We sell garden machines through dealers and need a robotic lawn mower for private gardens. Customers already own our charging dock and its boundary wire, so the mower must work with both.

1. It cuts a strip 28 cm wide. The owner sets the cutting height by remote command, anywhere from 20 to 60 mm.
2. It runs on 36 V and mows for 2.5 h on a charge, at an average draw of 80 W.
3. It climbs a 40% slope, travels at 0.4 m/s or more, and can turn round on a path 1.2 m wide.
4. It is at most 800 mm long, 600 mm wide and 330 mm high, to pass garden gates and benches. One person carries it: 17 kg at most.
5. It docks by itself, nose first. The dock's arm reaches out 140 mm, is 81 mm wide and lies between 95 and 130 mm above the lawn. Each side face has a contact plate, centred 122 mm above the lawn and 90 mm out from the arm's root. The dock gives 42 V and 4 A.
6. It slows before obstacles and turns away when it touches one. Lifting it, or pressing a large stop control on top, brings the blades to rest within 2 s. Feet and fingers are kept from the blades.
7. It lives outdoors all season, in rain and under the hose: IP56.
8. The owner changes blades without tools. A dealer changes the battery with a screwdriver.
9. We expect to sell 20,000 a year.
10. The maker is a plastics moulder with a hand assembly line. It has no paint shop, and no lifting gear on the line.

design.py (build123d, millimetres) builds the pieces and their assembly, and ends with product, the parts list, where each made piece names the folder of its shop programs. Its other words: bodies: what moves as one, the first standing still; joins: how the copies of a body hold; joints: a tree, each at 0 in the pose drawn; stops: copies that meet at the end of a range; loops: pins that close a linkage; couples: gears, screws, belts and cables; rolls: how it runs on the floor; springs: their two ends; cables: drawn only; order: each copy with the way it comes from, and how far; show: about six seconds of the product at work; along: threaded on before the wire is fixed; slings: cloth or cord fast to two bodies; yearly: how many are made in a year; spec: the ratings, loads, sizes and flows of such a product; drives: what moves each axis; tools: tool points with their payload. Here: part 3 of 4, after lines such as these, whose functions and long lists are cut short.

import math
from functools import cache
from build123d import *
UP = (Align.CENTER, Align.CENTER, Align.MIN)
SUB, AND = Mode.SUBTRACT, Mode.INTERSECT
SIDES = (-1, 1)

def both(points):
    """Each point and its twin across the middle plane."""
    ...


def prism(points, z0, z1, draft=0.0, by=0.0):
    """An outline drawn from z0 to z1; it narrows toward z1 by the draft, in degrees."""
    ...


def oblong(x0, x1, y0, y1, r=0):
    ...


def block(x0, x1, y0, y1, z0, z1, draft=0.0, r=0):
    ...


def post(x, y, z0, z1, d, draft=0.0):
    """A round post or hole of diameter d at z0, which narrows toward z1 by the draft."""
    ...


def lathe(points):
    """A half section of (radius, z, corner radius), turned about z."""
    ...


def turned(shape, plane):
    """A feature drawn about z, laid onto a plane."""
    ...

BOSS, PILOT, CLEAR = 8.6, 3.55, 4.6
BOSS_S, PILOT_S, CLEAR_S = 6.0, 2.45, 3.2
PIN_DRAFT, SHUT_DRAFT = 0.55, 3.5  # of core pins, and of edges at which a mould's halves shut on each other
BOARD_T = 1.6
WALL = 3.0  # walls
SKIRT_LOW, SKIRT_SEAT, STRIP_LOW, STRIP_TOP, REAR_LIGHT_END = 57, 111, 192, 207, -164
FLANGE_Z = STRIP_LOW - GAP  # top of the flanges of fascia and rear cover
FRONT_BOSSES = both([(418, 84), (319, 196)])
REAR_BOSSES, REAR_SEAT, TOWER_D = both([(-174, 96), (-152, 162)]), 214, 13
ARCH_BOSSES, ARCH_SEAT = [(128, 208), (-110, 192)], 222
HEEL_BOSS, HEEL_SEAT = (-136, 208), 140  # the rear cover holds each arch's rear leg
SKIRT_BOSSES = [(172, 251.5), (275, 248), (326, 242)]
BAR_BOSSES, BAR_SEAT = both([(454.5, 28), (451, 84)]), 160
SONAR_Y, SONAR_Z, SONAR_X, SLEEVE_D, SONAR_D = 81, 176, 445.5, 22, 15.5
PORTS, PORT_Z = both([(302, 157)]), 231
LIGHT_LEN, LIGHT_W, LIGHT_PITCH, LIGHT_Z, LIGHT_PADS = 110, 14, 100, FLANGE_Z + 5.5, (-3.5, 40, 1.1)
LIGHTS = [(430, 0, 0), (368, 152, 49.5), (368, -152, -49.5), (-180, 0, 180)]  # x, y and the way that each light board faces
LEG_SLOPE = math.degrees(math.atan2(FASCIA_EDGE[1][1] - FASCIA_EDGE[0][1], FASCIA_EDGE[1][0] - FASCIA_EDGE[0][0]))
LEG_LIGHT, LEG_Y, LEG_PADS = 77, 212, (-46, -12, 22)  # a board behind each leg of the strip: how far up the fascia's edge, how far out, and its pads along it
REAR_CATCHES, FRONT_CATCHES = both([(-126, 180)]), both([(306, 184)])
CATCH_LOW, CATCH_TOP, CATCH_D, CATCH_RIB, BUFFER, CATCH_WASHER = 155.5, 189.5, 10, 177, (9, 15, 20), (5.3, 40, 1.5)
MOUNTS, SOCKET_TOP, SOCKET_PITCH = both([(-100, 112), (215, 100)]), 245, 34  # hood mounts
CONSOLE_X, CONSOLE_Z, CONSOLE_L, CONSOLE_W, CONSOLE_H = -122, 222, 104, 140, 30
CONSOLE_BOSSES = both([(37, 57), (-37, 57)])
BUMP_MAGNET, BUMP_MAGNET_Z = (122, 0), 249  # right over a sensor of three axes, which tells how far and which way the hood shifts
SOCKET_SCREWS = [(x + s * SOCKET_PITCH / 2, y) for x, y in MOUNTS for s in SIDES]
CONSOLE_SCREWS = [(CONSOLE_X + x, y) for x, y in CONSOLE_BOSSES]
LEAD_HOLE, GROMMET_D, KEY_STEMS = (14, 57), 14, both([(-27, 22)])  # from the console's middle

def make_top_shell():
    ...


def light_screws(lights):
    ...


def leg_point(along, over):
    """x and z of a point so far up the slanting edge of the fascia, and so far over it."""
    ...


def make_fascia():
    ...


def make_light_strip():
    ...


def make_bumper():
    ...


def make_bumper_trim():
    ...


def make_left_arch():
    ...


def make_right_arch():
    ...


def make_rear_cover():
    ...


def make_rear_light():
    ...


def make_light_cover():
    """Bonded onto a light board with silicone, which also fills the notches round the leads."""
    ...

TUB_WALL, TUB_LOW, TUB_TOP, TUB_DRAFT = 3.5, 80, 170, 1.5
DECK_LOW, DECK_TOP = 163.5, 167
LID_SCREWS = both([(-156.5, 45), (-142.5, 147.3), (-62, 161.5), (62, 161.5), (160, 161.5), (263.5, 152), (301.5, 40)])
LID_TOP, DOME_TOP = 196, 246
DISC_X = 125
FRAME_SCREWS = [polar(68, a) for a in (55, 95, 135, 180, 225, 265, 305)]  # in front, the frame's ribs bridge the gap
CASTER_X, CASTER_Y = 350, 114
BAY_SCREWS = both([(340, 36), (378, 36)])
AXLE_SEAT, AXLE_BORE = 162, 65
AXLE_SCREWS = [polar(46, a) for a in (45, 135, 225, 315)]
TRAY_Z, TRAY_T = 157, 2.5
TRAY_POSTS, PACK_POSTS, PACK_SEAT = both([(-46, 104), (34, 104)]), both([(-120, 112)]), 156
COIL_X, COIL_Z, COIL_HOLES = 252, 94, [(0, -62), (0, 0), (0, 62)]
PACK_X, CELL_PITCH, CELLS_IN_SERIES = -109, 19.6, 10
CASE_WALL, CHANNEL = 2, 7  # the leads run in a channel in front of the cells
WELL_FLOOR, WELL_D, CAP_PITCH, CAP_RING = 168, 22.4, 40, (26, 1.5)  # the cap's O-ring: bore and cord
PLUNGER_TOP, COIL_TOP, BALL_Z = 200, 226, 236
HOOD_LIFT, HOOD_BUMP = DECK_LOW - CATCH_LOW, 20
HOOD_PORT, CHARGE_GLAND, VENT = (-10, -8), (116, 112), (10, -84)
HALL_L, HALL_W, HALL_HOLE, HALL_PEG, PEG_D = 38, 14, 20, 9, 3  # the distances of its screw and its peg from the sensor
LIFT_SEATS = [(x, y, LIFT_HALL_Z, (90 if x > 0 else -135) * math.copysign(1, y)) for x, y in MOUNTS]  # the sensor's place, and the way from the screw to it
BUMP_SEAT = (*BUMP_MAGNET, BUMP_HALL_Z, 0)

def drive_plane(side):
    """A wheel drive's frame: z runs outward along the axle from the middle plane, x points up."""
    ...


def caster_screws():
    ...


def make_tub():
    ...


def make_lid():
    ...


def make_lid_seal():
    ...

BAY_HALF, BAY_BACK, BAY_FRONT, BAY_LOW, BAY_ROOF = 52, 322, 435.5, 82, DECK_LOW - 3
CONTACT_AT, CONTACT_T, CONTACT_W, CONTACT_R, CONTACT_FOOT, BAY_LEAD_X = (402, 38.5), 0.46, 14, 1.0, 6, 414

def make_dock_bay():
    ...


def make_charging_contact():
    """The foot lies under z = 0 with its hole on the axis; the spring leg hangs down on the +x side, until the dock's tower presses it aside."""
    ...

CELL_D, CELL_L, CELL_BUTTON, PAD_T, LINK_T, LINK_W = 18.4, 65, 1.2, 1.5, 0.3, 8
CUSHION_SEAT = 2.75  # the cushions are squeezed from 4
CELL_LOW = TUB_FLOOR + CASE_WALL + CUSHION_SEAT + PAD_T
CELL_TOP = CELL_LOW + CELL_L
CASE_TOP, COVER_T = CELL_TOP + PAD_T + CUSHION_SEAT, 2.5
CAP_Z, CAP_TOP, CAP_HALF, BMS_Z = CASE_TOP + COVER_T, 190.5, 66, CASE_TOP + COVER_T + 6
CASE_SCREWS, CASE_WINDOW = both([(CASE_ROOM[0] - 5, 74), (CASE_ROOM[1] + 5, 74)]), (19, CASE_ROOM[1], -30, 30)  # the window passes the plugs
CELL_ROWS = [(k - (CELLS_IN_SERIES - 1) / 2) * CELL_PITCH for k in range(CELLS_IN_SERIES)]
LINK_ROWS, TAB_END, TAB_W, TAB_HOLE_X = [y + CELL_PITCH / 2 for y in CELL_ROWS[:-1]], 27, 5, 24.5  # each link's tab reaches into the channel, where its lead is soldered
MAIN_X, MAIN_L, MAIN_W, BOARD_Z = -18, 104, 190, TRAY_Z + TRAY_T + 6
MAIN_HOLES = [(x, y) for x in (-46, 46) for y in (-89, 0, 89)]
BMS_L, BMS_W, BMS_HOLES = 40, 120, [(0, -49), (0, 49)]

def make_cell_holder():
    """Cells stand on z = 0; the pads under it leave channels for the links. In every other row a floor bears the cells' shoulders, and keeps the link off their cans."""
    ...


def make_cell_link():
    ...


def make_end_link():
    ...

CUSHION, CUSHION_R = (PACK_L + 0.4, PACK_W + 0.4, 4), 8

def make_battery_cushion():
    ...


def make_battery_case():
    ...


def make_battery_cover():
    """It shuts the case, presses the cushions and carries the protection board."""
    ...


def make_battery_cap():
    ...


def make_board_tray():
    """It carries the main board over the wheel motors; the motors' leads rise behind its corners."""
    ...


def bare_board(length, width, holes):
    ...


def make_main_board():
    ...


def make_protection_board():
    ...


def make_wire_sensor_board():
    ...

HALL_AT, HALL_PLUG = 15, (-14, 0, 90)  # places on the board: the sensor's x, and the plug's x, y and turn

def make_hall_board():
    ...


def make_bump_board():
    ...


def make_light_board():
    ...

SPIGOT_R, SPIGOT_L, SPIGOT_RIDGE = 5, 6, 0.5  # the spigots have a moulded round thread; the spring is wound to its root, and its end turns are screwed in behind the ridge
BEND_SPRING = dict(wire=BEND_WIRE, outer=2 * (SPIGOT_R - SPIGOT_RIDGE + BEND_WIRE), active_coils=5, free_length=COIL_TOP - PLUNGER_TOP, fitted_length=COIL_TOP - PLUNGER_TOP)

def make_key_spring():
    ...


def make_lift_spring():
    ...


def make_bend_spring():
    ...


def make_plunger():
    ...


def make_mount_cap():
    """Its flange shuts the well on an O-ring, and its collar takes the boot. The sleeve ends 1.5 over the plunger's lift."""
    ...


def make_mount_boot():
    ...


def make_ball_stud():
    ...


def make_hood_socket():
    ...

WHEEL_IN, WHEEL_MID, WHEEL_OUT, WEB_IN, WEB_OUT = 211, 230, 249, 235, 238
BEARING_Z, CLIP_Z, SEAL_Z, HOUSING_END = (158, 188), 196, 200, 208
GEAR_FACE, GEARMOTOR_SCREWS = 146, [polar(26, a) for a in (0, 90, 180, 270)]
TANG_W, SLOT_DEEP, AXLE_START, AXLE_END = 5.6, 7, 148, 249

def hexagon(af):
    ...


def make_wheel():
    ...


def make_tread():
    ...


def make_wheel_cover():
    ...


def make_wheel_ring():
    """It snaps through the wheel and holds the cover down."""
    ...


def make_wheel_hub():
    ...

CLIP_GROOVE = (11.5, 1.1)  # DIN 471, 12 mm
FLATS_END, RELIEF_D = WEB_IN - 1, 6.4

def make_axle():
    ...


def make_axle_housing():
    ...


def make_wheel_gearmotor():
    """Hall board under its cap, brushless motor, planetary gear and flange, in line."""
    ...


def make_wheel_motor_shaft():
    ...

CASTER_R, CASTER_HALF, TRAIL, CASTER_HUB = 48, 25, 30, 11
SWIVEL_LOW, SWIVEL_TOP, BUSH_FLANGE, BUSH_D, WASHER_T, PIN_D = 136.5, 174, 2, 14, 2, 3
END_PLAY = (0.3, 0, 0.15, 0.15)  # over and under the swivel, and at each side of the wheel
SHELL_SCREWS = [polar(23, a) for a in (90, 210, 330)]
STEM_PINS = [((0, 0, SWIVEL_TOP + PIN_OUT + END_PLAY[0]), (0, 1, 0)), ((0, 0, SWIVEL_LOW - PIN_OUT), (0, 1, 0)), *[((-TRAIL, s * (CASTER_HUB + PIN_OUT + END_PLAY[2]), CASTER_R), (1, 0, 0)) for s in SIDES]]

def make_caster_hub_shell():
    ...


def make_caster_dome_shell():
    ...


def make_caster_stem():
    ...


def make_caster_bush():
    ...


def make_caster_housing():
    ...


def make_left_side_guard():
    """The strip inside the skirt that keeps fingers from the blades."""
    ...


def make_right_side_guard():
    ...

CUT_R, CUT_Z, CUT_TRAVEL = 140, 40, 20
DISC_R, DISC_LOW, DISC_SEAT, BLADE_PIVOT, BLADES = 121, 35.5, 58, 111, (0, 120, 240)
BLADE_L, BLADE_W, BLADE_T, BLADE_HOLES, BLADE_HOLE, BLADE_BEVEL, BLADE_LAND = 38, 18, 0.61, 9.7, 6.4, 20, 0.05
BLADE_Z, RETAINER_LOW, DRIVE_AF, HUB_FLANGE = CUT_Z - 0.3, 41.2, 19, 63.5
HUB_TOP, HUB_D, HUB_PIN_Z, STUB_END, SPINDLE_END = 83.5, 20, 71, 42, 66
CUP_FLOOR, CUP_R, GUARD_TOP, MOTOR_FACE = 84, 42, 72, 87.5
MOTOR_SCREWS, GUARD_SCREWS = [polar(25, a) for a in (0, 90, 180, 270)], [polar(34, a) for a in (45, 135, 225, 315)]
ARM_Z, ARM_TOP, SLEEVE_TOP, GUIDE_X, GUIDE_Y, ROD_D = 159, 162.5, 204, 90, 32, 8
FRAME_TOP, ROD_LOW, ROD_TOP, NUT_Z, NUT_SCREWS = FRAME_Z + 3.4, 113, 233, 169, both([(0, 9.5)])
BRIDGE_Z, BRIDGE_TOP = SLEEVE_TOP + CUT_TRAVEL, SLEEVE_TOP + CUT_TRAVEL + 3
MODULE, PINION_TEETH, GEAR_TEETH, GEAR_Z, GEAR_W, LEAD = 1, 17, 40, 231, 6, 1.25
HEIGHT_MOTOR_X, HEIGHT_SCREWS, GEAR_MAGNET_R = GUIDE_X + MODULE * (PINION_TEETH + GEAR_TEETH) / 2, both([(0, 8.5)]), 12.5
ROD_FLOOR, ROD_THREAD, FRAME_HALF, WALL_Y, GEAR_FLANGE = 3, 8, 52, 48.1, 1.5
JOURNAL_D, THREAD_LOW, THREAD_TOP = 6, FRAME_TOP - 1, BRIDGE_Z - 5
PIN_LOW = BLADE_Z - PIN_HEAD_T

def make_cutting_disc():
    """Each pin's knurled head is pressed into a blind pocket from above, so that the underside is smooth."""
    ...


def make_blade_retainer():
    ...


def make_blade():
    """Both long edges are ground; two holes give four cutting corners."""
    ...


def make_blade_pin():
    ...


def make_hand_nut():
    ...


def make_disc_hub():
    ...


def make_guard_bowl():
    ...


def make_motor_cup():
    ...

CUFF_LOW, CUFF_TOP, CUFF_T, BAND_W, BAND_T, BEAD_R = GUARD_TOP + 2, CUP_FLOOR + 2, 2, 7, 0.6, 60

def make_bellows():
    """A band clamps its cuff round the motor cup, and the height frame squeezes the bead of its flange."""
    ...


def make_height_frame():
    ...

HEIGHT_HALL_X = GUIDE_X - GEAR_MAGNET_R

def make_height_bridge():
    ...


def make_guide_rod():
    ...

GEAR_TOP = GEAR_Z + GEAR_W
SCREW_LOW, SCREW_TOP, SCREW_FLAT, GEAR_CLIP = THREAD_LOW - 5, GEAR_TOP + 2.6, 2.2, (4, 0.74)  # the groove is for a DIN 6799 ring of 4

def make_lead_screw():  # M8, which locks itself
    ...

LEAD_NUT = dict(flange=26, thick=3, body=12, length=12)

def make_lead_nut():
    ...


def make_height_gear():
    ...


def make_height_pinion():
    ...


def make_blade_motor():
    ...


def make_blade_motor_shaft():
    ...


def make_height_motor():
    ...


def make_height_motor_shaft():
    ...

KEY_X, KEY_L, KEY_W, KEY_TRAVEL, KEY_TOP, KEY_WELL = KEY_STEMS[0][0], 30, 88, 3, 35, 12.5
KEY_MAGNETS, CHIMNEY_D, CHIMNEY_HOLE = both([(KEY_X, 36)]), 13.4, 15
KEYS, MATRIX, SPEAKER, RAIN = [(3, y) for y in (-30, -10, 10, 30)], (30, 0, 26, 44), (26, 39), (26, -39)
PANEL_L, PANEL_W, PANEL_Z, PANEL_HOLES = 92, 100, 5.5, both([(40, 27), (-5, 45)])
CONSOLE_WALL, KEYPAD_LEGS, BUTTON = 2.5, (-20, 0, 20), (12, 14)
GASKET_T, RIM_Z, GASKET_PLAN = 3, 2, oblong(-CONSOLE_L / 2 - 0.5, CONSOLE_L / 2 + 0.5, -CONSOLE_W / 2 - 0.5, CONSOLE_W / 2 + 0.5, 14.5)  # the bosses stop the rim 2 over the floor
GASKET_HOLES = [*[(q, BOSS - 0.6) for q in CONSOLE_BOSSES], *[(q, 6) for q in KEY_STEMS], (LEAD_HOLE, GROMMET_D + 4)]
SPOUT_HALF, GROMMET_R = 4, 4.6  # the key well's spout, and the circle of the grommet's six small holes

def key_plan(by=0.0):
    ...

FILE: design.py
def make_console():
    """The stop key's well drains through an open spout in the rear wall; rain that runs down the key's stems falls through two chimneys, which stand on the gasket."""
    plan, w, under = oblong(-CONSOLE_L / 2, CONSOLE_L / 2, -CONSOLE_W / 2, CONSOLE_W / 2, 14), CONSOLE_WALL, CONSOLE_H - CONSOLE_WALL
    (x, y, length, width), (bx, by) = MATRIX, (size / 2 + 0.2 for size in BUTTON)
    with BuildPart() as room:
        add(prism(plan, -1, under, 2, -w))
        fillet(room.faces().sort_by(Axis.Z)[-1].edges(), 1.5)
        add([prism(key_plan(w + 0.3), KEY_WELL - w, CONSOLE_H, -1), *[post(*q, PANEL_Z + BOARD_T, CONSOLE_H, BOSS_S - 0.4, -0.55) for q in PANEL_HOLES], post(*SPEAKER, under - 3, CONSOLE_H, 23), post(*RAIN, under - 3, CONSOLE_H, 18)], mode=SUB)
        add(block(-CONSOLE_L / 2 - 2, KEY_X, -SPOUT_HALF - w, SPOUT_HALF + w, KEY_WELL - w, CONSOLE_H, -1), mode=SUB)
    with BuildPart() as p:
        add(prism(plan, RIM_Z, CONSOLE_H, 2))
        fillet(p.faces().sort_by(Axis.Z)[-1].edges(), 4)
        add([room.part, prism(key_plan(0.3), KEY_WELL, CONSOLE_H + 1, -1), block(-CONSOLE_L / 2 - 2, KEY_X, -SPOUT_HALF, SPOUT_HALF, KEY_WELL, CONSOLE_H + 1, -1)], mode=SUB)
        add([post(*q, 0, under + 1, BOSS - 0.8, -0.55) for q in CONSOLE_BOSSES] + [post(*q, RIM_Z, KEY_WELL - 1, CHIMNEY_D, -0.55) for q in KEY_STEMS])
        add([*[post(*q, -1, under - 0.5, PILOT, PIN_DRAFT) for q in CONSOLE_BOSSES], *[post(*q, PANEL_Z, under - 0.5, PILOT_S, PIN_DRAFT) for q in PANEL_HOLES],
             *[part for q in KEY_STEMS for part in (post(*q, KEY_WELL - 4, KEY_WELL + 1, 7.4), post(*q, KEY_WELL - w, 0, 9.8, -0.55))],
             *[block(kx - bx, kx + bx, ky - by, ky + by, under - 1, CONSOLE_H + 1, r=4.2) for kx, ky in KEYS], block(x - length / 2 - 0.1, x + length / 2 + 0.1, -width / 2 - 0.1, width / 2 + 0.1, under - 1, CONSOLE_H + 1, r=3),
             post(*SPEAKER, under - 4, under, 20.2), post(*RAIN, under - 4, CONSOLE_H + 1, 14.2)], mode=SUB)
        add([block(SPEAKER[0] + d - 0.9, SPEAKER[0] + d + 0.9, SPEAKER[1] - 6, SPEAKER[1] + 6, under - 1, CONSOLE_H + 1, r=0.8) for d in (-4, 0, 4)], mode=SUB)
    return p.part


def make_console_gasket():
    with BuildPart() as p:
        add(prism(GASKET_PLAN, 0, GASKET_T))
        add([post(*q, -1, GASKET_T + 1, d) for q, d in GASKET_HOLES], mode=SUB)
    return p.part


def make_lead_grommet():
    """It seals the floor under the console, with a hole for each lead, 0.2 smaller than the lead."""
    r = GROMMET_D / 2 + 0.25
    with BuildPart() as p:
        add(lathe([(0, -WALL - 2), (r - 0.5, -WALL - 2), (r + 0.4, -WALL - 0.4), (r, -WALL), (r, 0), (r + 1.5, 0), (r + 1.5, 2), (0, 2)]))
        Cylinder(1.9, 20, mode=SUB)
        with PolarLocations(GROMMET_R, 6):
            Cylinder(0.9, 20, mode=SUB)
    return p.part


def make_stop_key():
    low = KEY_WELL + KEY_TRAVEL
    with BuildPart() as p:
        add(prism(key_plan(), low, KEY_TOP, 1))
        fillet(p.faces().sort_by(Axis.Z)[-1].edges(), 3)
        add(prism(key_plan(-2), low - 1, KEY_TOP - 2, 1), mode=SUB)
        add([post(*q, KEY_WELL - CONSOLE_WALL, KEY_TOP - 1, 6.8, -0.8) for q in KEY_STEMS] + [post(*q, low, KEY_TOP - 1, 8.8, -1) for q in KEY_MAGNETS])
        add([post(*q, KEY_WELL - 4, KEY_TOP - 2.5, PILOT_S, PIN_DRAFT) for q in KEY_STEMS] + [part for q in KEY_MAGNETS for part in (post(*q, low + 3, low - 1, 6.1, -0.8), post(*q, low + 2, KEY_TOP - 2.5, 5, 1))], mode=SUB)
    return p.part


SWITCH_H = 5


def make_keypad():
    """The edge of its mat is bonded under the console's top."""
    under, board, (bx, by) = CONSOLE_H - CONSOLE_WALL, PANEL_Z + BOARD_T, (size / 2 for size in BUTTON)
    with BuildPart() as p:
        add(block(-8, 13.5, -41.5, 41.5, under - 1.2, under, r=3))
        add([block(x - bx, x + bx, y - by, y + by, under - 1, CONSOLE_H + 1.5, 1, r=4) for x, y in KEYS] + [post(x, y, under - 1, board + SWITCH_H + 0.3, 5.5, 1) for x, y in KEYS])
        add([block(-3, 9, y - 1.5, y + 1.5, under - 1, board, 0.6) for y in KEYPAD_LEGS])  # legs that stand on the board
    return p.part


def make_matrix_window():
    x, y, length, width = MATRIX
    under = CONSOLE_H - CONSOLE_WALL
    with BuildPart() as p:
        add([block(x - length / 2, x + length / 2, -width / 2, width / 2, under - 1, CONSOLE_H, r=3), block(x - length / 2 - 3, x + length / 2 + 3, -width / 2 - 1.5, width / 2 + 1.5, under - 1.5, under, r=3)])
        add(block(x - length / 2 + 2, x + length / 2 - 2, -width / 2 + 2, width / 2 - 2, under - 2, under + 0.5, r=1.5), mode=SUB)
    return p.part


def make_console_board():
    with BuildPart() as p:
        add(bare_board(PANEL_L, PANEL_W, PANEL_HOLES))
        with Locations(*KEY_STEMS):
            Cylinder(CHIMNEY_HOLE / 2, 10, mode=SUB)
    return p.part


def make_sensor_sleeve():
    """Its face is at z = 0 and looks along +z. Its wall is squeezed by 13%; a barb holds it behind the fascia, and a groove drains the upward ports."""
    bore, r = SONAR_D / 2 - 0.2, SLEEVE_D / 2 + 0.3
    with BuildPart() as p:
        add(lathe([(bore, -0.6), (SONAR_D / 2 + 1.2, -0.6), (SONAR_D / 2 + 1.6, 0), (r - 0.7, 0), (r, -0.8), (r, -6), (r + 0.4, -6.4), (r - 0.4, -12), (5, -12), (5, -10.5), (bore, -10.5)]))
        add([block(r - 1.5, r + 1, -1.2, 1.2, -13, 1), block(r - 3, r, -1.2, 1.2, -1.2, 1)], mode=SUB)
    return p.part


# ================================================================ bought parts, to their catalogue sizes
def ring(bore, outside, high):
    with BuildPart() as p:
        Cylinder(outside / 2, high, align=UP)
        if bore:
            Cylinder(bore / 2, high, align=UP, mode=SUB)
    return p.part


@cache
def make_tapping_screw(d, length):
    with BuildPart() as p:
        add(lathe([(0, -length), (0.1 * d, -length), (d / 2, 0.8 * d - length), (d / 2, 0), (0.95 * d, 0), (0.95 * d, 0.48 * d), (0.62 * d, 0.83 * d), (0, 0.83 * d)]))
        add(prism(hexagon(0.75 * d), 0.38 * d, d), mode=SUB)
    return p.part


@cache
def make_countersunk_screw():
    with BuildPart() as p:
        add(lathe([(0, -16), (0.4, -16), (2.1, -12.6), (2.1, -2.1), (4.2, -0.1), (4.2, 0), (0, 0)]))
        add(prism(hexagon(3), -1.6, 1), mode=SUB)
    return p.part


@cache
def make_machine_screw(d, length, head, high, key):
    with BuildPart() as p:
        add(lathe([(0, -length), (d / 2 - 0.4, -length), (d / 2, 0.4 - length), (d / 2, 0), (head / 2, 0), (head / 2, high - 0.3), (head / 2 - 0.3, high), (0, high)]))
        add(prism(hexagon(key), high * 0.45, high + 1), mode=SUB)
    return p.part


@cache
def make_nut(d, af, high, collar=0.0):
    with BuildPart() as p:
        add(prism(hexagon(af), 0, high))
        if collar:
            add(lathe([(0, high), (0.47 * af, high), (0.4 * af, high + collar), (0, high + collar)]))
        Cylinder(d / 2, 40, mode=SUB)
    return p.part


@cache
def make_gland(d, af, high, cable):
    with BuildPart() as p:
        add([post(0, 0, -8, 5.5, d), prism(hexagon(af), 0, 3.5), lathe([(0, 5.5), (0.56 * af, 5.5), (0.56 * af, high - 6), (0.4 * af, high), (0, high)])])
        Cylinder(cable / 2, 80, mode=SUB)
    return p.part


def make_vent():
    with BuildPart() as p:
        add([post(0, 0, -8, 1, 12), prism(hexagon(17), 0, 3), post(0, 0, 3, 7, 16)])
        add(post(0, 0, -9, 4, 7), mode=SUB)
    return p.part


def make_panel_socket():
    """M12, 8 poles, in an M16 x 1.5 hole."""
    with BuildPart() as p:
        add([post(0, 0, -10, 1, 16), prism(hexagon(19), 0, 3), post(0, 0, 3, 11, 15)])
        add(post(0, 0, 3, 12, 12), mode=SUB)
    return p.part


def make_hood_plug():
    """M12, 8 poles, angled; its tail points to -y, and it is moulded round its lead."""
    out, high = PLUG_TAIL
    with BuildPart() as p:
        add([post(0, 0, 4, 12, 12), post(0, 0, 11, 20, 15), post(0, 0, 20, 32, 12), turned(post(0, 0, 0, out, 11, 3), Plane((0, 0, high), z_dir=(0, -1, 0)))])
        with BuildLine() as way:
            FilletPolyline((0, 0, 0), (0, 0, high), (0, -out - 1, high), radius=PLUG_BEND)
        with BuildSketch():
            Circle(2.1)
        sweep(path=way.line, mode=SUB)
    return p.part


PLUG_TAIL, PLUG_BEND = (30, 26), 12  # how far out and how high its lead leaves, and the lead's bend inside


def make_bellows_clamp():
    """A stepless band with its ear pinched shut."""
    r = CUP_R + CUFF_T - 0.5
    with BuildPart() as p:
        add([ring(2 * r, 2 * (r + BAND_T), BAND_W), block(r + 0.2, r + 3.5, -4, 4, 0, BAND_W, r=1)])
        add(block(r + BAND_T + 0.4, r + 3.5 - BAND_T, -4 + BAND_T, 4 - BAND_T, -1, BAND_W + 1), mode=SUB)
    return p.part


def make_thermistor():
    """A film sensor that lies on a cell's flank."""
    with BuildPart() as p:
        add(ring(CELL_D, CELL_D + 1.2, 25))
        add(block(0, 12, -1.8, 1.8, -1, 26), mode=AND)
    return p.part


def make_gear_clip():
    with BuildPart() as p:
        add(ring(GEAR_CLIP[0], 9, 0.7))
        add(prism([(0, -1.65), (1.5, -1.65), (6, -2.6), (6, 2.6), (1.5, 1.65), (0, 1.65)], -1, 2), mode=SUB)
    return p.part


def make_o_ring(bore, cord):
    with BuildPart() as p:
        Torus((bore + cord) / 2, cord / 2)
    return p.part


def make_circlip():
    with BuildPart() as p:
        add(ring(CLIP_GROOVE[0], 16, 1))
        add(block(0, 10, -0.8, 0.8, -1, 2), mode=SUB)
    return p.part


def make_lip_seal(bore, outside):
    with BuildPart() as p:
        add(lathe([(bore / 2, 0), (bore / 2 + 1.5, 0), (bore / 2 + 1.5, 5.5), (outside / 2 - 1.5, 5.5), (outside / 2 - 1.5, 0), (outside / 2, 0), (outside / 2, 7), (bore / 2 + 0.5, 7), (bore / 2, 1.5)]))
    return p.part


def make_cell():
    with BuildPart() as p:
        add(lathe([(0, 0), (8.8, 0), (CELL_D / 2, 0.5), (CELL_D / 2, CELL_L - CELL_BUTTON - 0.5), (8.8, CELL_L - CELL_BUTTON), (3.3, CELL_L - CELL_BUTTON), (3.3, CELL_L), (0, CELL_L)]))
    return p.part


def make_ultrasonic_sensor():
    with BuildPart() as p:
        add(lathe([(0, -14), (4, -14), (4, -10.5), (SONAR_D / 2, -10.5), (SONAR_D / 2, -0.3, 0.5), (0, -0.3)]))
    return p.part


def make_speaker():
    with BuildPart() as p:
        add(lathe([(0, -7), (6, -7), (6, -4), (10, -3), (10, 0), (8.5, 0), (3, -1.5), (0, -1.5)]))
    return p.part


def make_rain_sensor():
    with BuildPart() as p:
        add([post(0, 0, -8, 0, 14), *[post(0, s * 3.5, 0, 2, 3) for s in SIDES]])
    return p.part


# ================================================================ where everything sits
OVER = Rot(180, 0, 0)
UNIT, CONSOLE = Pos(DISC_X, 0, 0), Pos(CONSOLE_X, 0, CONSOLE_Z)
DRIVES = [Location(drive_plane(s)) for s in SIDES]  # right, left
SWIVELS = [Pos(CASTER_X, s * CASTER_Y, 0) for s in SIDES]
ROLLERS = [at * Location(Plane((-TRAIL, 0, CASTER_R), x_dir=(1, 0, 0), z_dir=(0, 1, 0))) for at in SWIVELS]
BUSH_SEATS = [seat for a, b in zip(SWIVELS, ROLLERS) for seat in (a * Pos(0, 0, SWIVEL_TOP) * OVER, a * Pos(0, 0, SWIVEL_LOW), b * Pos(0, 0, -CASTER_HUB), b * Pos(0, 0, CASTER_HUB) * OVER)]
SONARS = [Location(Plane((SONAR_X + 0.8, s * SONAR_Y, SONAR_Z), x_dir=(0, 0, -1), z_dir=(1, 0, 0))) for s in SIDES] + [Pos(*q, PORT_Z - 1) for q in PORTS]
*HALLS, BUMP_BOARD = [Pos(x, y, z) * Rot(0, 0, a) * OVER * Pos(-HALL_AT, 0, 0) for x, y, z, a in (*LIFT_SEATS, BUMP_SEAT)]
HALLS += [UNIT * Pos(HEIGHT_HALL_X - HALL_AT, 0, BRIDGE_TOP)]
LEG_X, LEG_Z = leg_point(LEG_LIGHT, LIGHT_Z - STRIP_LOW)
LEG_UP = (-math.sin(math.radians(LEG_SLOPE)), 0, math.cos(math.radians(LEG_SLOPE)))
LIGHT_SEATS = [Pos(x, y, LIGHT_Z) * Rot(0, 0, a) for x, y, a in LIGHTS] + [Location(Plane((LEG_X, s * LEG_Y, LEG_Z), x_dir=(0, s, 0), z_dir=LEG_UP)) for s in SIDES]
PACK, CATCHES = Pos(PACK_X, 0, 0), REAR_CATCHES + FRONT_CATCHES
THERMISTOR_AT = (PACK_X + CELL_PITCH / 2, CELL_ROWS[5], CELL_LOW + 15)  # on a cell in the middle of the pack
BLADE_SEATS = [UNIT * Rot(0, 0, a) * Pos(BLADE_PIVOT, 0, 0) for a in BLADES]
SCREW_BEARINGS = [UNIT * Pos(GUIDE_X, 0, z) for z in (SCREW_LOW, THREAD_TOP)]
AXLE_BEARINGS = [at * Pos(0, 0, z) for at in DRIVES for z in BEARING_Z]


def downward(points, z, frame=Location()):
    """Places for screws that are driven from above."""
    return [frame * Pos(x, y, z) for x, y in points]


def upward(points, z, frame=Location()):
    return [at * OVER for at in downward(points, z, frame)]


def copies(piece, places):
    return [at * piece for at in places]


if __name__ == "__main__":
    screw, short_screw, board_screw, cap_screw = (make_tapping_screw(*size) for size in ((4.2, 16), (4.2, 13), (2.9, 9.5), (2.9, 13)))
    assembly = Compound(children=[
        Location() * make_tub(),  # Tub-1
        Location() * make_lid(),  # Lid-1
        Location() * make_lid_seal(),  # Lid seal-1
        *copies(screw, downward(LID_SCREWS, TUB_TOP + TUB_WALL)),  # Lid screw
        Pos(*CHARGE_GLAND, LID_TOP) * make_gland(12, 15, 22, 4.2),  # Cable gland-1
        Pos(*HOOD_PORT, LID_TOP) * make_panel_socket(),  # Panel socket-1

        Pos(*HOOD_PORT, LID_TOP - TUB_WALL) * OVER * make_nut(16, 19, 3),  # Panel nut-1
        Pos(*HOOD_PORT, LID_TOP) * make_hood_plug(),  # Hood plug-1
        Pos(*VENT, LID_TOP) * make_vent(),  # Vent-1
        *copies(make_nut(12, 17, 4.5), upward([CHARGE_GLAND, VENT], LID_TOP - TUB_WALL)),  # Gland nut
        Location() * make_dock_bay(),  # Dock bay-1
        *copies(short_screw, upward(BAY_SCREWS, BAY_ROOF)),  # Bay screw
        *copies(make_charging_contact(), [Pos(x, y, BAY_ROOF) * Rot(0, 0, math.copysign(90, y)) for x, y in both([CONTACT_AT])]),  # Charging contact
        *copies(board_screw, upward(both([CONTACT_AT]), BAY_ROOF - CONTACT_T)),  # Contact screw

        *copies(make_axle_housing(), DRIVES),  # Axle housing
        *copies(make_o_ring(66, 2.5), [at * Pos(0, 0, AXLE_SEAT + 0.95) for at in DRIVES]),  # Housing O-ring
        *copies(screw, [q for at in DRIVES for q in downward(AXLE_SCREWS, AXLE_SEAT + 4, at)]),  # Housing screw
        *copies(make_wheel_gearmotor(), DRIVES),  # Wheel gearmotor
        *copies(make_wheel_motor_shaft(), DRIVES),  # Wheel motor shaft
        *copies(screw, [q for at in DRIVES for q in upward(GEARMOTOR_SCREWS, GEAR_FACE - 3, at)]),  # Gearmotor screw
        *copies(ring(17.3, 28, 8), AXLE_BEARINGS),  # Axle bearing outer
        *copies(ring(12, 17.1, 8), AXLE_BEARINGS),  # Axle bearing inner
        *copies(make_axle(), DRIVES),  # Axle
        *copies(make_circlip(), [at * Pos(0, 0, CLIP_Z + 0.02) for at in DRIVES]),  # Circlip
        *copies(make_lip_seal(12, 30.1), [at * Pos(0, 0, SEAL_Z) for at in DRIVES]),  # Axle seal
        *copies(make_wheel_hub(), DRIVES),  # Wheel hub
        *copies(make_wheel(), DRIVES),  # Wheel
        *copies(make_tread(), DRIVES),  # Tread
        *copies(ring(8.4, 16, 1.6), [at * Pos(0, 0, WEB_OUT) for at in DRIVES]),  # Wheel washer
        *copies(make_nut(8, 13, 6.8, 2.4), [at * Pos(0, 0, WEB_OUT + 1.6) for at in DRIVES]),  # Wheel nut
        *copies(make_wheel_cover(), DRIVES),  # Wheel cover
        *copies(make_wheel_ring(), DRIVES),  # Wheel ring

        *copies(make_caster_housing(), SWIVELS),  # Caster housing
        *copies(screw, upward(caster_screws(), DECK_LOW - 3.5)),  # Caster screw
        *copies(make_caster_stem(), SWIVELS),  # Caster stem
        *copies(make_caster_bush(), BUSH_SEATS),  # Caster bush
        *copies(ring(10.5, 20, WASHER_T), [at * Pos(0, 0, -BUSH_FLANGE - WASHER_T - play) for at, play in zip(BUSH_SEATS, 2 * END_PLAY)]),  # Caster washer
        *copies(ring(0, PIN_D, 16), [at * Location(Plane(q, z_dir=way)) * Pos(0, 0, -8) for at in SWIVELS for q, way in STEM_PINS]),  # Caster pin
        *copies(make_caster_hub_shell(), ROLLERS),  # Caster hub shell
        *copies(make_caster_dome_shell(), ROLLERS),  # Caster dome shell
        *copies(cap_screw, [q for at in ROLLERS for q in downward(SHELL_SCREWS, 8.5, at)]),  # Caster shell screw

        UNIT * make_bellows(),  # Bellows-1
        UNIT * Pos(0, 0, CUFF_LOW + 1.5) * make_bellows_clamp(),  # Bellows clamp-1
        UNIT * make_height_frame(),  # Height frame-1
        *copies(short_screw, downward(FRAME_SCREWS, FRAME_TOP, UNIT)),  # Frame screw
        *copies(make_guide_rod(), downward(both([(GUIDE_X, GUIDE_Y)]), ROD_LOW, UNIT)),  # Guide rod
        UNIT * make_height_bridge(),  # Height bridge-1
        *copies(make_machine_screw(4, 8, 7, 4, 3), upward(both([(GUIDE_X, GUIDE_Y)]), ROD_LOW - ROD_FLOOR, UNIT) + downward(both([(GUIDE_X, GUIDE_Y)]), ROD_TOP + ROD_FLOOR, UNIT)),  # Rod screw
        *copies(ring(8.4, 13, 5), SCREW_BEARINGS),  # Screw bearing outer
        *copies(ring(6, 8.2, 5), SCREW_BEARINGS),  # Screw bearing inner
        UNIT * Pos(GUIDE_X, 0, 0) * make_lead_screw(),  # Lead screw-1
        UNIT * Pos(GUIDE_X, 0, GEAR_Z) * make_height_gear(),  # Height gear-1
        UNIT * Pos(GUIDE_X, 0, GEAR_TOP + 0.02) * make_gear_clip(),  # Gear clip-1
        UNIT * Pos(HEIGHT_MOTOR_X, 0, GEAR_Z) * make_height_pinion(),  # Height pinion-1
        UNIT * Pos(HEIGHT_MOTOR_X, 0, BRIDGE_Z) * make_height_motor(),  # Height motor-1
        UNIT * Pos(HEIGHT_MOTOR_X, 0, BRIDGE_Z) * make_height_motor_shaft(),  # Height motor shaft-1
        *copies(make_machine_screw(3, 6, 5.5, 3, 2.5), downward(HEIGHT_SCREWS, BRIDGE_TOP, UNIT * Pos(HEIGHT_MOTOR_X, 0, 0))),  # Height motor screw
        UNIT * make_motor_cup(),  # Motor cup-1
        *copies(ring(ROD_D + 0.04, 15, SLEEVE_TOP - ARM_Z), downward(both([(GUIDE_X, GUIDE_Y)]), ARM_Z, UNIT)),  # Linear bearing
        UNIT * Pos(GUIDE_X, 0, NUT_Z) * make_lead_nut(),  # Lead nut-1
        *copies(cap_screw, downward(NUT_SCREWS, NUT_Z + LEAD_NUT["thick"], UNIT * Pos(GUIDE_X, 0, 0))),  # Lead nut screw
        UNIT * make_blade_motor(),  # Blade motor-1
        UNIT * make_blade_motor_shaft(),  # Blade motor shaft-1
        *copies(ring(4.5, 7, 1), upward(MOTOR_SCREWS, CUP_FLOOR, UNIT)),  # Sealing washer
        *copies(make_machine_screw(4, 10, 7, 4, 3), upward(MOTOR_SCREWS, CUP_FLOOR - 1, UNIT)),  # Blade motor screw
        UNIT * Pos(0, 0, CUP_FLOOR - 7) * make_lip_seal(HUB_D, 30.1),  # Spindle seal-1
        UNIT * make_disc_hub(),  # Disc hub-1
        UNIT * Pos(0, 0, HUB_PIN_Z) * Rot(90, 0, 0) * Pos(0, 0, -10) * ring(0, PIN_D, 20),  # Hub pin-1
        UNIT * make_guard_bowl(),  # Guard bowl-1
        *copies(screw, upward(GUARD_SCREWS, GUARD_TOP - 3, UNIT)),  # Guard screw
        UNIT * make_cutting_disc(),  # Cutting disc-1
        *copies(make_blade_pin(), [at * Pos(0, 0, PIN_LOW) for at in BLADE_SEATS]),  # Blade pin
        *copies(make_blade(), [at * Pos(BLADE_HOLES, 0, BLADE_Z) for at in BLADE_SEATS]),  # Blade
        UNIT * make_blade_retainer(),  # Blade retainer-1
        UNIT * make_hand_nut(),  # Hand nut-1
        UNIT * Pos(0, 0, DISC_SEAT - 3) * OVER * make_nut(10, 16, 8.4, 3),  # Hand nut core-1

        PACK * make_battery_case(),  # Battery case-1
        *copies(make_battery_cushion(), [Pos(PACK_X, 0, z - CUSHION[2] / 2) for z in (CELL_LOW - PAD_T - CUSHION_SEAT / 2, CASE_TOP - CUSHION_SEAT / 2)]),  # Battery cushion
        *copies(make_cell_holder(), [Pos(PACK_X, 0, CELL_LOW), Pos(PACK_X, 0, CELL_TOP) * OVER]),  # Cell holder
        *copies(make_cell(), [Pos(PACK_X + s * CELL_PITCH / 2, y, CELL_LOW) if k % 2 else Pos(PACK_X + s * CELL_PITCH / 2, y, CELL_TOP) * OVER for k, y in enumerate(CELL_ROWS) for s in SIDES]),  # Cell
        *copies(make_cell_link(), [Pos(PACK_X, y, CELL_TOP if k % 2 else CELL_LOW - LINK_T) for k, y in enumerate(LINK_ROWS)]),  # Cell link
        *copies(make_end_link(), downward([(PACK_X, CELL_ROWS[0]), (PACK_X, CELL_ROWS[-1])], CELL_TOP)),  # End link
        Pos(*THERMISTOR_AT) * make_thermistor(),  # Thermistor-1
        PACK * make_battery_cover(),  # Battery cover-1
        Pos(PACK_X, 0, BMS_Z) * make_protection_board(),  # Protection board-1
        PACK * make_battery_cap(),  # Battery cap-1
        *copies(cap_screw, downward(CASE_SCREWS, CAP_Z + CASE_WALL, PACK)),  # Pack screw
        Location() * make_board_tray(),  # Board tray-1
        *copies(screw, downward(TRAY_POSTS, TRAY_Z + TRAY_T) + downward(PACK_POSTS, CASE_TOP)),  # Cover screw
        Pos(MAIN_X, 0, BOARD_Z) * make_main_board(),  # Main board-1
        Pos(COIL_X, 0, COIL_Z) * make_wire_sensor_board(),  # Wire sensor board-1
        *copies(board_screw, downward(MAIN_HOLES, BOARD_Z + BOARD_T, Pos(MAIN_X, 0)) + downward(BMS_HOLES, BMS_Z + BOARD_T, PACK) + downward(COIL_HOLES, COIL_Z + BOARD_T, Pos(COIL_X, 0))),  # Board screw
        *copies(make_hall_board(), HALLS),  # Hall board
        BUMP_BOARD * make_bump_board(),  # Bump board-1
        *copies(board_screw, [at * Pos(HALL_AT - HALL_HOLE, 0, BOARD_T) for at in (*HALLS, BUMP_BOARD)]),  # Hall screw

        *copies(make_plunger(), downward(MOUNTS, 0)),  # Plunger
        *copies(ring(0, 8, 3), downward(MOUNTS, WELL_FLOOR)),  # Lift magnet
        *copies(make_lift_spring(), downward(MOUNTS, WELL_FLOOR + 3)),  # Lift spring
        *copies(make_o_ring(*CAP_RING), downward(MOUNTS, LID_TOP - 0.385 * CAP_RING[1])),  # Cap O-ring
        *copies(make_mount_cap(), downward(MOUNTS, 0)),  # Mount cap
        *copies(cap_screw, downward([(x + s * CAP_PITCH / 2, y) for x, y in MOUNTS for s in SIDES], LID_TOP + 3)),  # Cap screw
        *copies(make_bend_spring(), downward(MOUNTS, PLUNGER_TOP)),  # Bend spring
        *copies(make_mount_boot(), downward(MOUNTS, 0)),  # Mount boot
        *copies(make_ball_stud(), downward(MOUNTS, 0)),  # Ball stud
        *copies(make_hood_socket(), downward(MOUNTS, 0)),  # Hood socket
        *copies(short_screw, upward(SOCKET_SCREWS, SOCKET_TOP - 3)),  # Socket screw

        Location() * make_top_shell(),  # Top shell-1
        Pos(*BUMP_MAGNET, BUMP_MAGNET_Z) * ring(0, 12, 4),  # Bump magnet-1
        Location() * make_light_strip(),  # Light strip-1
        Location() * make_fascia(),  # Fascia-1
        Location() * make_bumper(),  # Bumper-1
        Location() * make_bumper_trim(),  # Bumper trim-1
        Location() * make_right_arch(),  # Right arch-1
        Location() * make_left_arch(),  # Left arch-1
        Location() * make_right_side_guard(),  # Right side guard-1
        Location() * make_left_side_guard(),  # Left side guard-1
        Location() * make_rear_light(),  # Rear light-1
        Location() * make_rear_cover(),  # Rear cover-1
        *copies(screw, upward(FRONT_BOSSES, FLANGE_Z - WALL) + upward(REAR_BOSSES, REAR_SEAT - WALL)),  # Hood screw
        *copies(screw, upward(both(ARCH_BOSSES), ARCH_SEAT - 3) + upward(both([HEEL_BOSS]), HEEL_SEAT - 3)),  # Arch screw
        *copies(screw, upward(both(SKIRT_BOSSES[:2]), SKIRT_SEAT - 6)),  # Side guard screw
        *copies(short_screw, upward(both(SKIRT_BOSSES[2:]), SKIRT_SEAT - 3)),  # Skirt screw
        *copies(make_countersunk_screw(), downward(BAR_BOSSES, BAR_SEAT)),  # Bumper screw
        *copies(ring(*BUFFER), downward(CATCHES, CATCH_LOW)),  # Catch buffer
        *copies(ring(*CATCH_WASHER), upward(CATCHES, CATCH_LOW)),  # Catch washer
        *copies(screw, upward(CATCHES, CATCH_LOW - CATCH_WASHER[2])),  # Catch screw
        *copies(make_light_board(), LIGHT_SEATS),  # Light board
        *copies(make_light_cover(), [at * Pos(0, 0, BOARD_T) for at in LIGHT_SEATS]),  # Light cover
        *copies(board_screw, downward(light_screws(LIGHTS), LIGHT_Z + BOARD_T)),  # Light screw
        *copies(make_sensor_sleeve(), SONARS),  # Sensor sleeve
        *copies(make_ultrasonic_sensor(), SONARS),  # Ultrasonic sensor

        CONSOLE * Pos(0, 0, (RIM_Z - GASKET_T) / 2) * make_console_gasket(),  # Console gasket-1
        CONSOLE * Pos(*LEAD_HOLE) * make_lead_grommet(),  # Lead grommet-1
        CONSOLE * make_console(),  # Console-1
        *copies(screw, upward(CONSOLE_SCREWS, CONSOLE_Z - WALL)),  # Console screw
        CONSOLE * make_stop_key(),  # Stop key-1
        *copies(make_key_spring(), downward(KEY_STEMS, KEY_WELL, CONSOLE)),  # Key spring
        *copies(ring(3.2, 9, 0.8), upward(KEY_STEMS, KEY_WELL - CONSOLE_WALL, CONSOLE)),  # Key washer
        *copies(cap_screw, upward(KEY_STEMS, KEY_WELL - CONSOLE_WALL - 0.8, CONSOLE)),  # Key screw
        *copies(ring(0, 6, 3), downward(KEY_MAGNETS, KEY_WELL + KEY_TRAVEL, CONSOLE) + [UNIT * Pos(HEIGHT_HALL_X, 0, GEAR_Z)]),  # Small magnet
        CONSOLE * make_keypad(),  # Keypad-1
        CONSOLE * make_matrix_window(),  # Matrix window-1
        CONSOLE * Pos(*SPEAKER, CONSOLE_H - CONSOLE_WALL) * make_speaker(),  # Speaker-1
        CONSOLE * Pos(*RAIN, CONSOLE_H) * make_rain_sensor(),  # Rain sensor-1
        CONSOLE * Pos(0, 0, PANEL_Z) * make_console_board(),  # Console board-1
        *copies(board_screw, upward(PANEL_HOLES, PANEL_Z, CONSOLE)),  # Console board screw
    ])


# ================================================================ the product
def n(name, *numbers):
    return [f"{name}-{k}" for k in numbers]


def run(name, last, first=1):
    return n(name, *range(first, last + 1))


def ones(*names, number=1):
    return [f"{name}-{number}" for name in names]


def put(names, way=None, travel=60):
    return {"put": names, "from": list(way), "travel": travel} if way else {"put": names}


def group(name, steps, way, travel):
    return [{"group": name, "steps": steps}, put([f"@{name}"], way, travel)]


def made(material, finish, *names):
    return {name: {"folder": name.lower().replace(" ", "_"), "material": material, "finish": finish} for name in names}


def standard(size, *names, **words):
    return {name: {"bought": size, **words} for name in names}


def thread(d, pitch, z0, z1, male, at=(0, 0)):
    return {"male": male, "d": d, "pitch": pitch, "from": [*at, z0], "to": [*at, z1]}


ABOVE, BELOW, AHEAD = (0, 0, 1), (0, 0, -1), (1, 0, 0)
HANDS = [("right", 1, -1), ("left", 2, 1)]  # name, number of the copy, side
GLOSS_GREY, CHARCOAL, BLACK = "#5c6268 plastic", "#2c2d2d plastic", "#1d1e1f plastic"
WHEEL_MOTOR = "brushless planetary gear motor 42 mm, 36 V 30 W, 90:1, with Hall sensors"
BLADE_MOTOR = "brushless motor 72 mm, 36 V 150 W 2400 rpm, sealed bearings and Hall sensors"
HEIGHT_MOTOR = "DC gear motor 25 mm, 12 V 3 W, 230 rpm"
HEIGHT_RATIO = GEAR_TEETH / PINION_TEETH

pieces = {
    **made("ASA", GLOSS_GREY, "Top shell", "Bumper trim"),
    **made("ASA", CHARCOAL, "Fascia", "Bumper", "Right arch", "Left arch", "Rear cover"),
    **made("ASA", BLACK, "Console"), **made("ASA", "#c8231a plastic", "Stop key"),
    **made("ASA", "#45484c plastic", "Wheel cover"), **made("ASA", "#f58220 plastic", "Wheel ring"),
    **made("PC", "#6fe03a plastic", "Light strip"), **made("PC", "#a01c1c plastic", "Rear light"), **made("PC", "clear", "Matrix window", "Light cover"),
    **made("PP-GF30", BLACK, "Tub", "Lid", "Board tray", "Dock bay"), **made("PP-GF30", CHARCOAL, "Wheel"),
    **made("PP-GF30", BLACK, "Guard bowl", "Right side guard", "Left side guard"),
    **made("PA6-GF30", BLACK, "Axle housing", "Caster housing", "Motor cup", "Height frame", "Height bridge", "Cutting disc", "Blade retainer", "Hand nut", "Mount cap"),
    **made("PA6", BLACK, "Caster hub shell", "Caster dome shell"),
    **made("PA6", "white plastic", "Height gear", "Plunger", "Ball stud"), **made("acetal (POM)", "white plastic", "Height pinion"), **made("acetal (POM)", BLACK, "Caster bush"),
    **made("PC-ABS V0", BLACK, "Cell holder", "Battery case", "Battery cover", "Battery cap"), **made("TPE", "#262728 plastic", "Tread"), **made("TPU", BLACK, "Hood socket"),
    **made("rubber EPDM", "black rubber", "Bellows", "Mount boot", "Sensor sleeve", "Lead grommet"), **made("rubber EPDM", "grey rubber", "Keypad"), **made("foam", "dark grey foam", "Battery cushion", "Console gasket"),
    **made("stainless steel 303", "stainless steel", "Axle", "Disc hub", "Lead screw"), **made("stainless steel 304", "stainless steel", "Caster stem", "Lift spring", "Bend spring", "Key spring"),
    **made("sintered stainless steel", "stainless steel", "Wheel hub"), **made("brass C360", "brass", "Lead nut"),
    **made("stainless steel 420", "stainless steel", "Blade", "Blade pin"), **made("phosphor bronze", "nickel", "Charging contact"),
    **made("steel DC01", "nickel", "Cell link", "End link"),
    **made("FR4", "green", "Main board", "Protection board", "Wire sensor board", "Hall board", "Bump board", "Light board", "Console board"),
    **standard("TAPPING 4.2x16", "Hood screw", "Lid screw", "Housing screw", "Gearmotor screw", "Caster screw", "Guard screw", "Cover screw", "Arch screw", "Side guard screw", "Console screw", "Catch screw", finish="stainless steel"),
    **standard("TAPPING 4.2x13", "Bay screw", "Frame screw", "Socket screw", "Skirt screw", finish="stainless steel"),
    **standard("TAPPING 2.9x13", "Caster shell screw", "Lead nut screw", "Cap screw", "Key screw", "Pack screw", finish="stainless steel"),
    **standard("TAPPING 2.9x9.5", "Contact screw", "Board screw", "Hall screw", "Light screw", "Console board screw", finish="stainless steel"),
    **standard("countersunk thread-forming screw 4.2 x 16", "Bumper screw", material="stainless steel 304", finish="stainless steel", grams=1.5, threads=[thread(4.2, -1.89, -2.1, -16, True)]),
    # the machine screws are bought with a locking patch, which their names leave out
    **standard("ISO4762 M4x10", "Blade motor screw", finish="stainless steel"), **standard("ISO4762 M4x8", "Rod screw"), **standard("ISO4762 M3x6", "Height motor screw"),
    **standard("bonded sealing washer M4, 4.5 x 7 x 1", "Sealing washer", material="stainless steel 304", finish="stainless steel", grams=0.2), **standard("DIN6799 4", "Gear clip"),
    **standard("ISO7040 M8", "Wheel nut", finish="stainless steel"), **standard("ISO7040 M10", "Hand nut core", finish="stainless steel"),
    **standard("ISO7089 M8", "Wheel washer", finish="stainless steel"), **standard("ISO7089 M10", "Caster washer", finish="stainless steel"),
    **standard("large washer ISO 7093, 3.2 x 9 x 0.8", "Key washer", material="stainless steel 304", finish="stainless steel", grams=0.3),
    **standard("fender washer 5.3 x 40 x 1.5", "Catch washer", material="stainless steel 304", finish="stainless steel", grams=14.5),
    **standard("EPDM hose 9 x 15, cut to 20", "Catch buffer", material="rubber EPDM", finish="black rubber", grams=2.6),
    **standard("stepless ear clamp 87 x 7 x 0.6", "Bellows clamp", material="stainless steel 304", finish="stainless steel", grams=10),
    **standard("ISO2338 3x16", "Caster pin", finish="stainless steel"), **standard("ISO2338 3x20", "Hub pin", finish="stainless steel"),
    **{name: {"bought": f"ball bearing {size}", "material": "bearing steel 100Cr6", "finish": "steel", "grams": grams} for name, size, grams in (
        ("Axle bearing outer", "6001-2RS, 12 x 28 x 8", 16), ("Axle bearing inner", "6001-2RS, 12 x 28 x 8", 6), ("Screw bearing outer", "686-2RS, 6 x 13 x 5", 2), ("Screw bearing inner", "686-2RS, 6 x 13 x 5", 0.7))},
    **standard("plain linear bearing 8 x 15 x 45, aluminium with a dry-running liner", "Linear bearing", material="aluminium 6061-T6", finish="aluminium", grams=14),
    **standard("guide rod 8 h6 x 120, hardened and ground, tapped M4 at both ends", "Guide rod", material="hardened shaft steel", finish="steel", grams=46,
               threads=[thread(4, 0.7, 0, ROD_THREAD, False), thread(4, 0.7, ROD_TOP - ROD_LOW, ROD_TOP - ROD_LOW - ROD_THREAD, False)]),
    **standard("circlip DIN 471, 12 x 1", "Circlip", material="spring steel", finish="blackened steel", grams=0.5, flexible=True),
    **standard("lip seal 12 x 30 x 7", "Axle seal", material="rubber NBR", finish="black rubber", grams=6), **standard("lip seal 20 x 30 x 7", "Spindle seal", material="rubber NBR", finish="black rubber", grams=5),
    **standard("ORING 66x2.5", "Housing O-ring"), **standard("ORING 26x1.5", "Cap O-ring"),
    **standard("closed-cell EPDM sponge cord 4 mm, spliced to a ring", "Lid seal", material="foam", finish="black rubber", grams=9),
    **standard("GLAND M12", "Cable gland"),
    **standard("screw-in ePTFE vent M12x1.5", "Vent", material="PA6", finish=BLACK, grams=2, threads=[thread(12, 1.5, 0, -8, True)]),
    **standard("gland lock nut M12x1.5", "Gland nut", material="PA6", finish=BLACK, grams=1, threads=[thread(12, 1.5, 0, 4.5, False)]),
    **standard("M12 panel socket, 8 poles, IP67, M16x1.5, with O-ring and leads", "Panel socket", material="brass C360", finish="nickel", grams=18, threads=[thread(16, 1.5, 0, -10, True), thread(12, 1, 11, 3, False)]),
    **standard("lock nut M16x1.5", "Panel nut", material="brass C360", finish="nickel", grams=3, threads=[thread(16, 1.5, 0, 3, False)]),
    **standard("M12 angled plug, 8 poles, IP67, moulded on its lead", "Hood plug", material="TPU", finish=BLACK, grams=14, threads=[thread(12, 1, 11, 4, True)]),
    **standard("film thermistor NTC 10k, 3.6 x 25", "Thermistor", material="PET", finish="#b8862b plastic", grams=0.2),
    **standard("MAGNET 12x4", "Bump magnet"), **standard("MAGNET 8x3", "Lift magnet"), **standard("MAGNET 6x3", "Small magnet"), **standard("lithium-ion cell 18650, 3.6 V 2.9 Ah, steel can", "Cell", material="steel DC01", finish="#2f7a58 plastic", grams=46),
    **standard("sealed ultrasonic transducer 15.5 mm, 48 kHz, with its driver", "Ultrasonic sensor", material="aluminium 6061-T6", finish=CHARCOAL, grams=5),
    **standard("waterproof speaker 20 mm, 8 ohm 1 W", "Speaker", material="PC", finish=BLACK, grams=4), **standard("two-electrode rain sensor 14 mm", "Rain sensor", material="PA6", finish="stainless steel", grams=3),
    **standard(WHEEL_MOTOR, "Wheel gearmotor", material="steel C45", finish="zinc steel", grams=935), **standard(WHEEL_MOTOR, "Wheel motor shaft", material="steel C45", finish="steel", grams=15),
    **standard(BLADE_MOTOR, "Blade motor", material="steel DC01", finish="aluminium", grams=1150, threads=[thread(4, 0.7, MOTOR_FACE, MOTOR_FACE + 9, False, q) for q in MOTOR_SCREWS]),
    **standard(BLADE_MOTOR, "Blade motor shaft", material="stainless steel 420", finish="steel", grams=50),
    **standard(HEIGHT_MOTOR, "Height motor", material="steel DC01", finish="zinc steel", grams=85, threads=[thread(3, 0.5, 0, -5, False, q) for q in HEIGHT_SCREWS]),
    **standard(HEIGHT_MOTOR, "Height motor shaft", material="steel C45", finish="steel", grams=2),
}
pieces["Axle"]["threads"] = [thread(8, 1.25, FLATS_END + 2.5, AXLE_END, True)]
pieces["Disc hub"]["threads"] = [thread(10, 1.5, DISC_SEAT - 2.5, STUB_END, True)]
pieces["Lead screw"]["threads"] = [thread(8, LEAD, THREAD_LOW, THREAD_TOP, True)]
pieces["Lead nut"]["threads"] = [thread(8, LEAD, LEAD_NUT["thick"] - LEAD_NUT["length"], LEAD_NUT["thick"], False)]
pieces["Plunger"]["threads"] = [thread(2 * SPIGOT_R, BEND_SPRING["wire"], PLUNGER_TOP, PLUNGER_TOP + SPIGOT_L, True)]
pieces["Ball stud"]["threads"] = [thread(2 * SPIGOT_R, BEND_SPRING["wire"], COIL_TOP, COIL_TOP - SPIGOT_L, True)]
pieces["Bend spring"]["threads"] = [thread(2 * SPIGOT_R, BEND_SPRING["wire"], z, z + SPIGOT_L, False) for z in (0, COIL_TOP - PLUNGER_TOP - SPIGOT_L)]
pieces["Charging contact"]["flexible"] = True

bodies = {
    "chassis": ["Tub-1"],
    "carrier": ones("Motor cup", "Lead nut", "Blade motor", "Spindle seal", "Guard bowl", "Bellows", "Bellows clamp") + run("Linear bearing", 2) + run("Lead nut screw", 2) + run("Sealing washer", 4) + run("Blade motor screw", 4) + run("Guard screw", 4),
    "disc": ones("Blade motor shaft", "Disc hub", "Hub pin", "Cutting disc", "Blade retainer", "Hand nut", "Hand nut core") + run("Blade pin", 3),
    **{f"blade {k}": n("Blade", k) for k in (1, 2, 3)},
    "lead screw": ones("Lead screw", "Height gear", "Gear clip") + run("Screw bearing inner", 2) + n("Small magnet", 3),
    "pinion": ones("Height pinion", "Height motor shaft"),
    "plungers": run("Plunger", 4) + run("Lift magnet", 4) + run("Bend spring", 4),
    **{f"hood post {k}": n("Ball stud", k) for k in (1, 2, 3, 4)},
    "hood": ones("Top shell", "Light strip", "Fascia", "Bumper", "Bumper trim", "Right arch", "Left arch", "Right side guard", "Left side guard", "Rear light", "Rear cover", "Console", "Console gasket", "Lead grommet", "Keypad", "Matrix window", "Speaker", "Rain sensor", "Console board")
    + [c for name in ("Hood socket", "Side guard screw", "Bumper screw", "Sensor sleeve", "Ultrasonic sensor", "Console screw", "Console board screw", "Catch buffer", "Catch washer", "Catch screw") for c in run(name, 4)]
    + [c for name in ("Arch screw", "Light board", "Light cover") for c in run(name, 6)]
    + run("Socket screw", 8) + run("Hood screw", 8) + run("Light screw", 8) + run("Skirt screw", 2) + run("Key spring", 2) + ["Bump magnet-1"],
    "stop key": ["Stop key-1"] + run("Key washer", 2) + run("Key screw", 2) + run("Small magnet", 2),
}
joints = [
    {"name": "cutting height", "type": "slide", "on": "chassis", "moves": "carrier", "at": [DISC_X + GUIDE_X, 0, NUT_Z], "axis": [0, 0, 1], "range": [-CUT_TRAVEL, CUT_TRAVEL]},
    {"name": "lead screw", "type": "hinge", "on": "chassis", "moves": "lead screw", "at": [DISC_X + GUIDE_X, 0, NUT_Z], "axis": [0, 0, 1]},
    {"name": "height motor", "type": "hinge", "on": "chassis", "moves": "pinion", "at": [DISC_X + HEIGHT_MOTOR_X, 0, GEAR_Z], "axis": [0, 0, 1]},
    {"name": "disc", "type": "hinge", "on": "carrier", "moves": "disc", "at": [DISC_X, 0, CUP_FLOOR], "axis": [0, 0, 1]},
    *[{"name": f"blade {k}", "type": "hinge", "on": "disc", "moves": f"blade {k}", "at": [*(at * Pos(0, 0, CUT_Z)).position], "axis": [0, 0, 1]} for k, at in enumerate(BLADE_SEATS, 1)],
    {"name": "hood lift", "type": "slide", "on": "chassis", "moves": "plungers", "at": [*MOUNTS[0], LID_TOP], "axis": [0, 0, 1], "range": [0, HOOD_LIFT]},
    *[{"name": f"hood bump {k}", "type": "hinge", "on": "plungers", "moves": f"hood post {k}", "at": [*q, (PLUNGER_TOP + COIL_TOP) / 2], "axis": [0, 1, 0], "range": [-HOOD_BUMP, HOOD_BUMP], "flexes": f"Bend spring-{k}"} for k, q in enumerate(MOUNTS, 1)],
    # the soft sockets snap over the balls, and are pulled off them once the catches are unscrewed
    {"name": "hood ball", "type": "ball", "on": "hood post 1", "moves": "hood", "at": [*MOUNTS[0], BALL_Z], "axis": [0, 1, 0], "range": [-HOOD_BUMP, HOOD_BUMP]},
    {"name": "stop key", "type": "slide", "on": "hood", "moves": "stop key", "at": [CONSOLE_X + KEY_X, 0, CONSOLE_Z + KEY_TOP], "axis": [0, 0, -1], "range": [0, KEY_TRAVEL]},
]
joins = [
    *[[c, "Motor cup-1", "glue"] for c in run("Linear bearing", 2)], ["Spindle seal-1", "Motor cup-1", "press"], ["Bellows clamp-1", "Bellows-1", "clamp"], ["Bellows-1", "Motor cup-1", "press"], ["Thermistor-1", "Cell-12", "glue"],
    ["Screw bearing outer-1", "Height frame-1", "press"], ["Screw bearing outer-2", "Height bridge-1", "press"], *[[c, "Lead screw-1", "press"] for c in run("Screw bearing inner", 2) + ["Height gear-1"]],
    ["Height pinion-1", "Height motor shaft-1", "press"], ["Small magnet-3", "Height gear-1", "glue"], ["Hub pin-1", "Disc hub-1", "press"], ["Hand nut core-1", "Hand nut-1", "press"],
    *[[c, "Cutting disc-1", "press"] for c in run("Blade pin", 3)],
    *[[f"Cell link-{k + 1}", c, "weld"] for k in range(CELLS_IN_SERIES - 1) for c in run("Cell", 2 * k + 4, 2 * k + 1)],
    *[["End link-1", c, "weld"] for c in n("Cell", 1, 2)], *[["End link-2", c, "weld"] for c in n("Cell", 19, 20)],
    ["Bump magnet-1", "Top shell-1", "glue"], ["Lead grommet-1", "Top shell-1", "press"],
    *[[f"{a}-{k}", f"{b}-{k}", how] for k in range(1, 5) for a, b, how in (("Lift magnet", "Plunger", "glue"), ("Mount boot", "Mount cap", "press"), ("Ultrasonic sensor", "Sensor sleeve", "press"))],
    *[[f"Catch buffer-{k}", "Rear cover-1" if k < 3 else "Fascia-1", "press"] for k in range(1, 5)],
    *[[f"Light cover-{k}", f"Light board-{k}", "glue"] for k in range(1, 7)], *[[c, "Fascia-1", "glue"] for c in n("Light board", 5, 6)],
    *[[f"Sensor sleeve-{k}", "Fascia-1" if k < 3 else "Top shell-1", "press"] for k in range(1, 5)],
    ["Bumper trim-1", "Bumper-1", "glue"], *[[c, "Console-1", "glue"] for c in ones("Matrix window", "Keypad", "Speaker", "Rain sensor")], *[[c, "Stop key-1", "glue"] for c in run("Small magnet", 2)],
]

drive_steps, caster_steps, wheel_steps = [], [], []
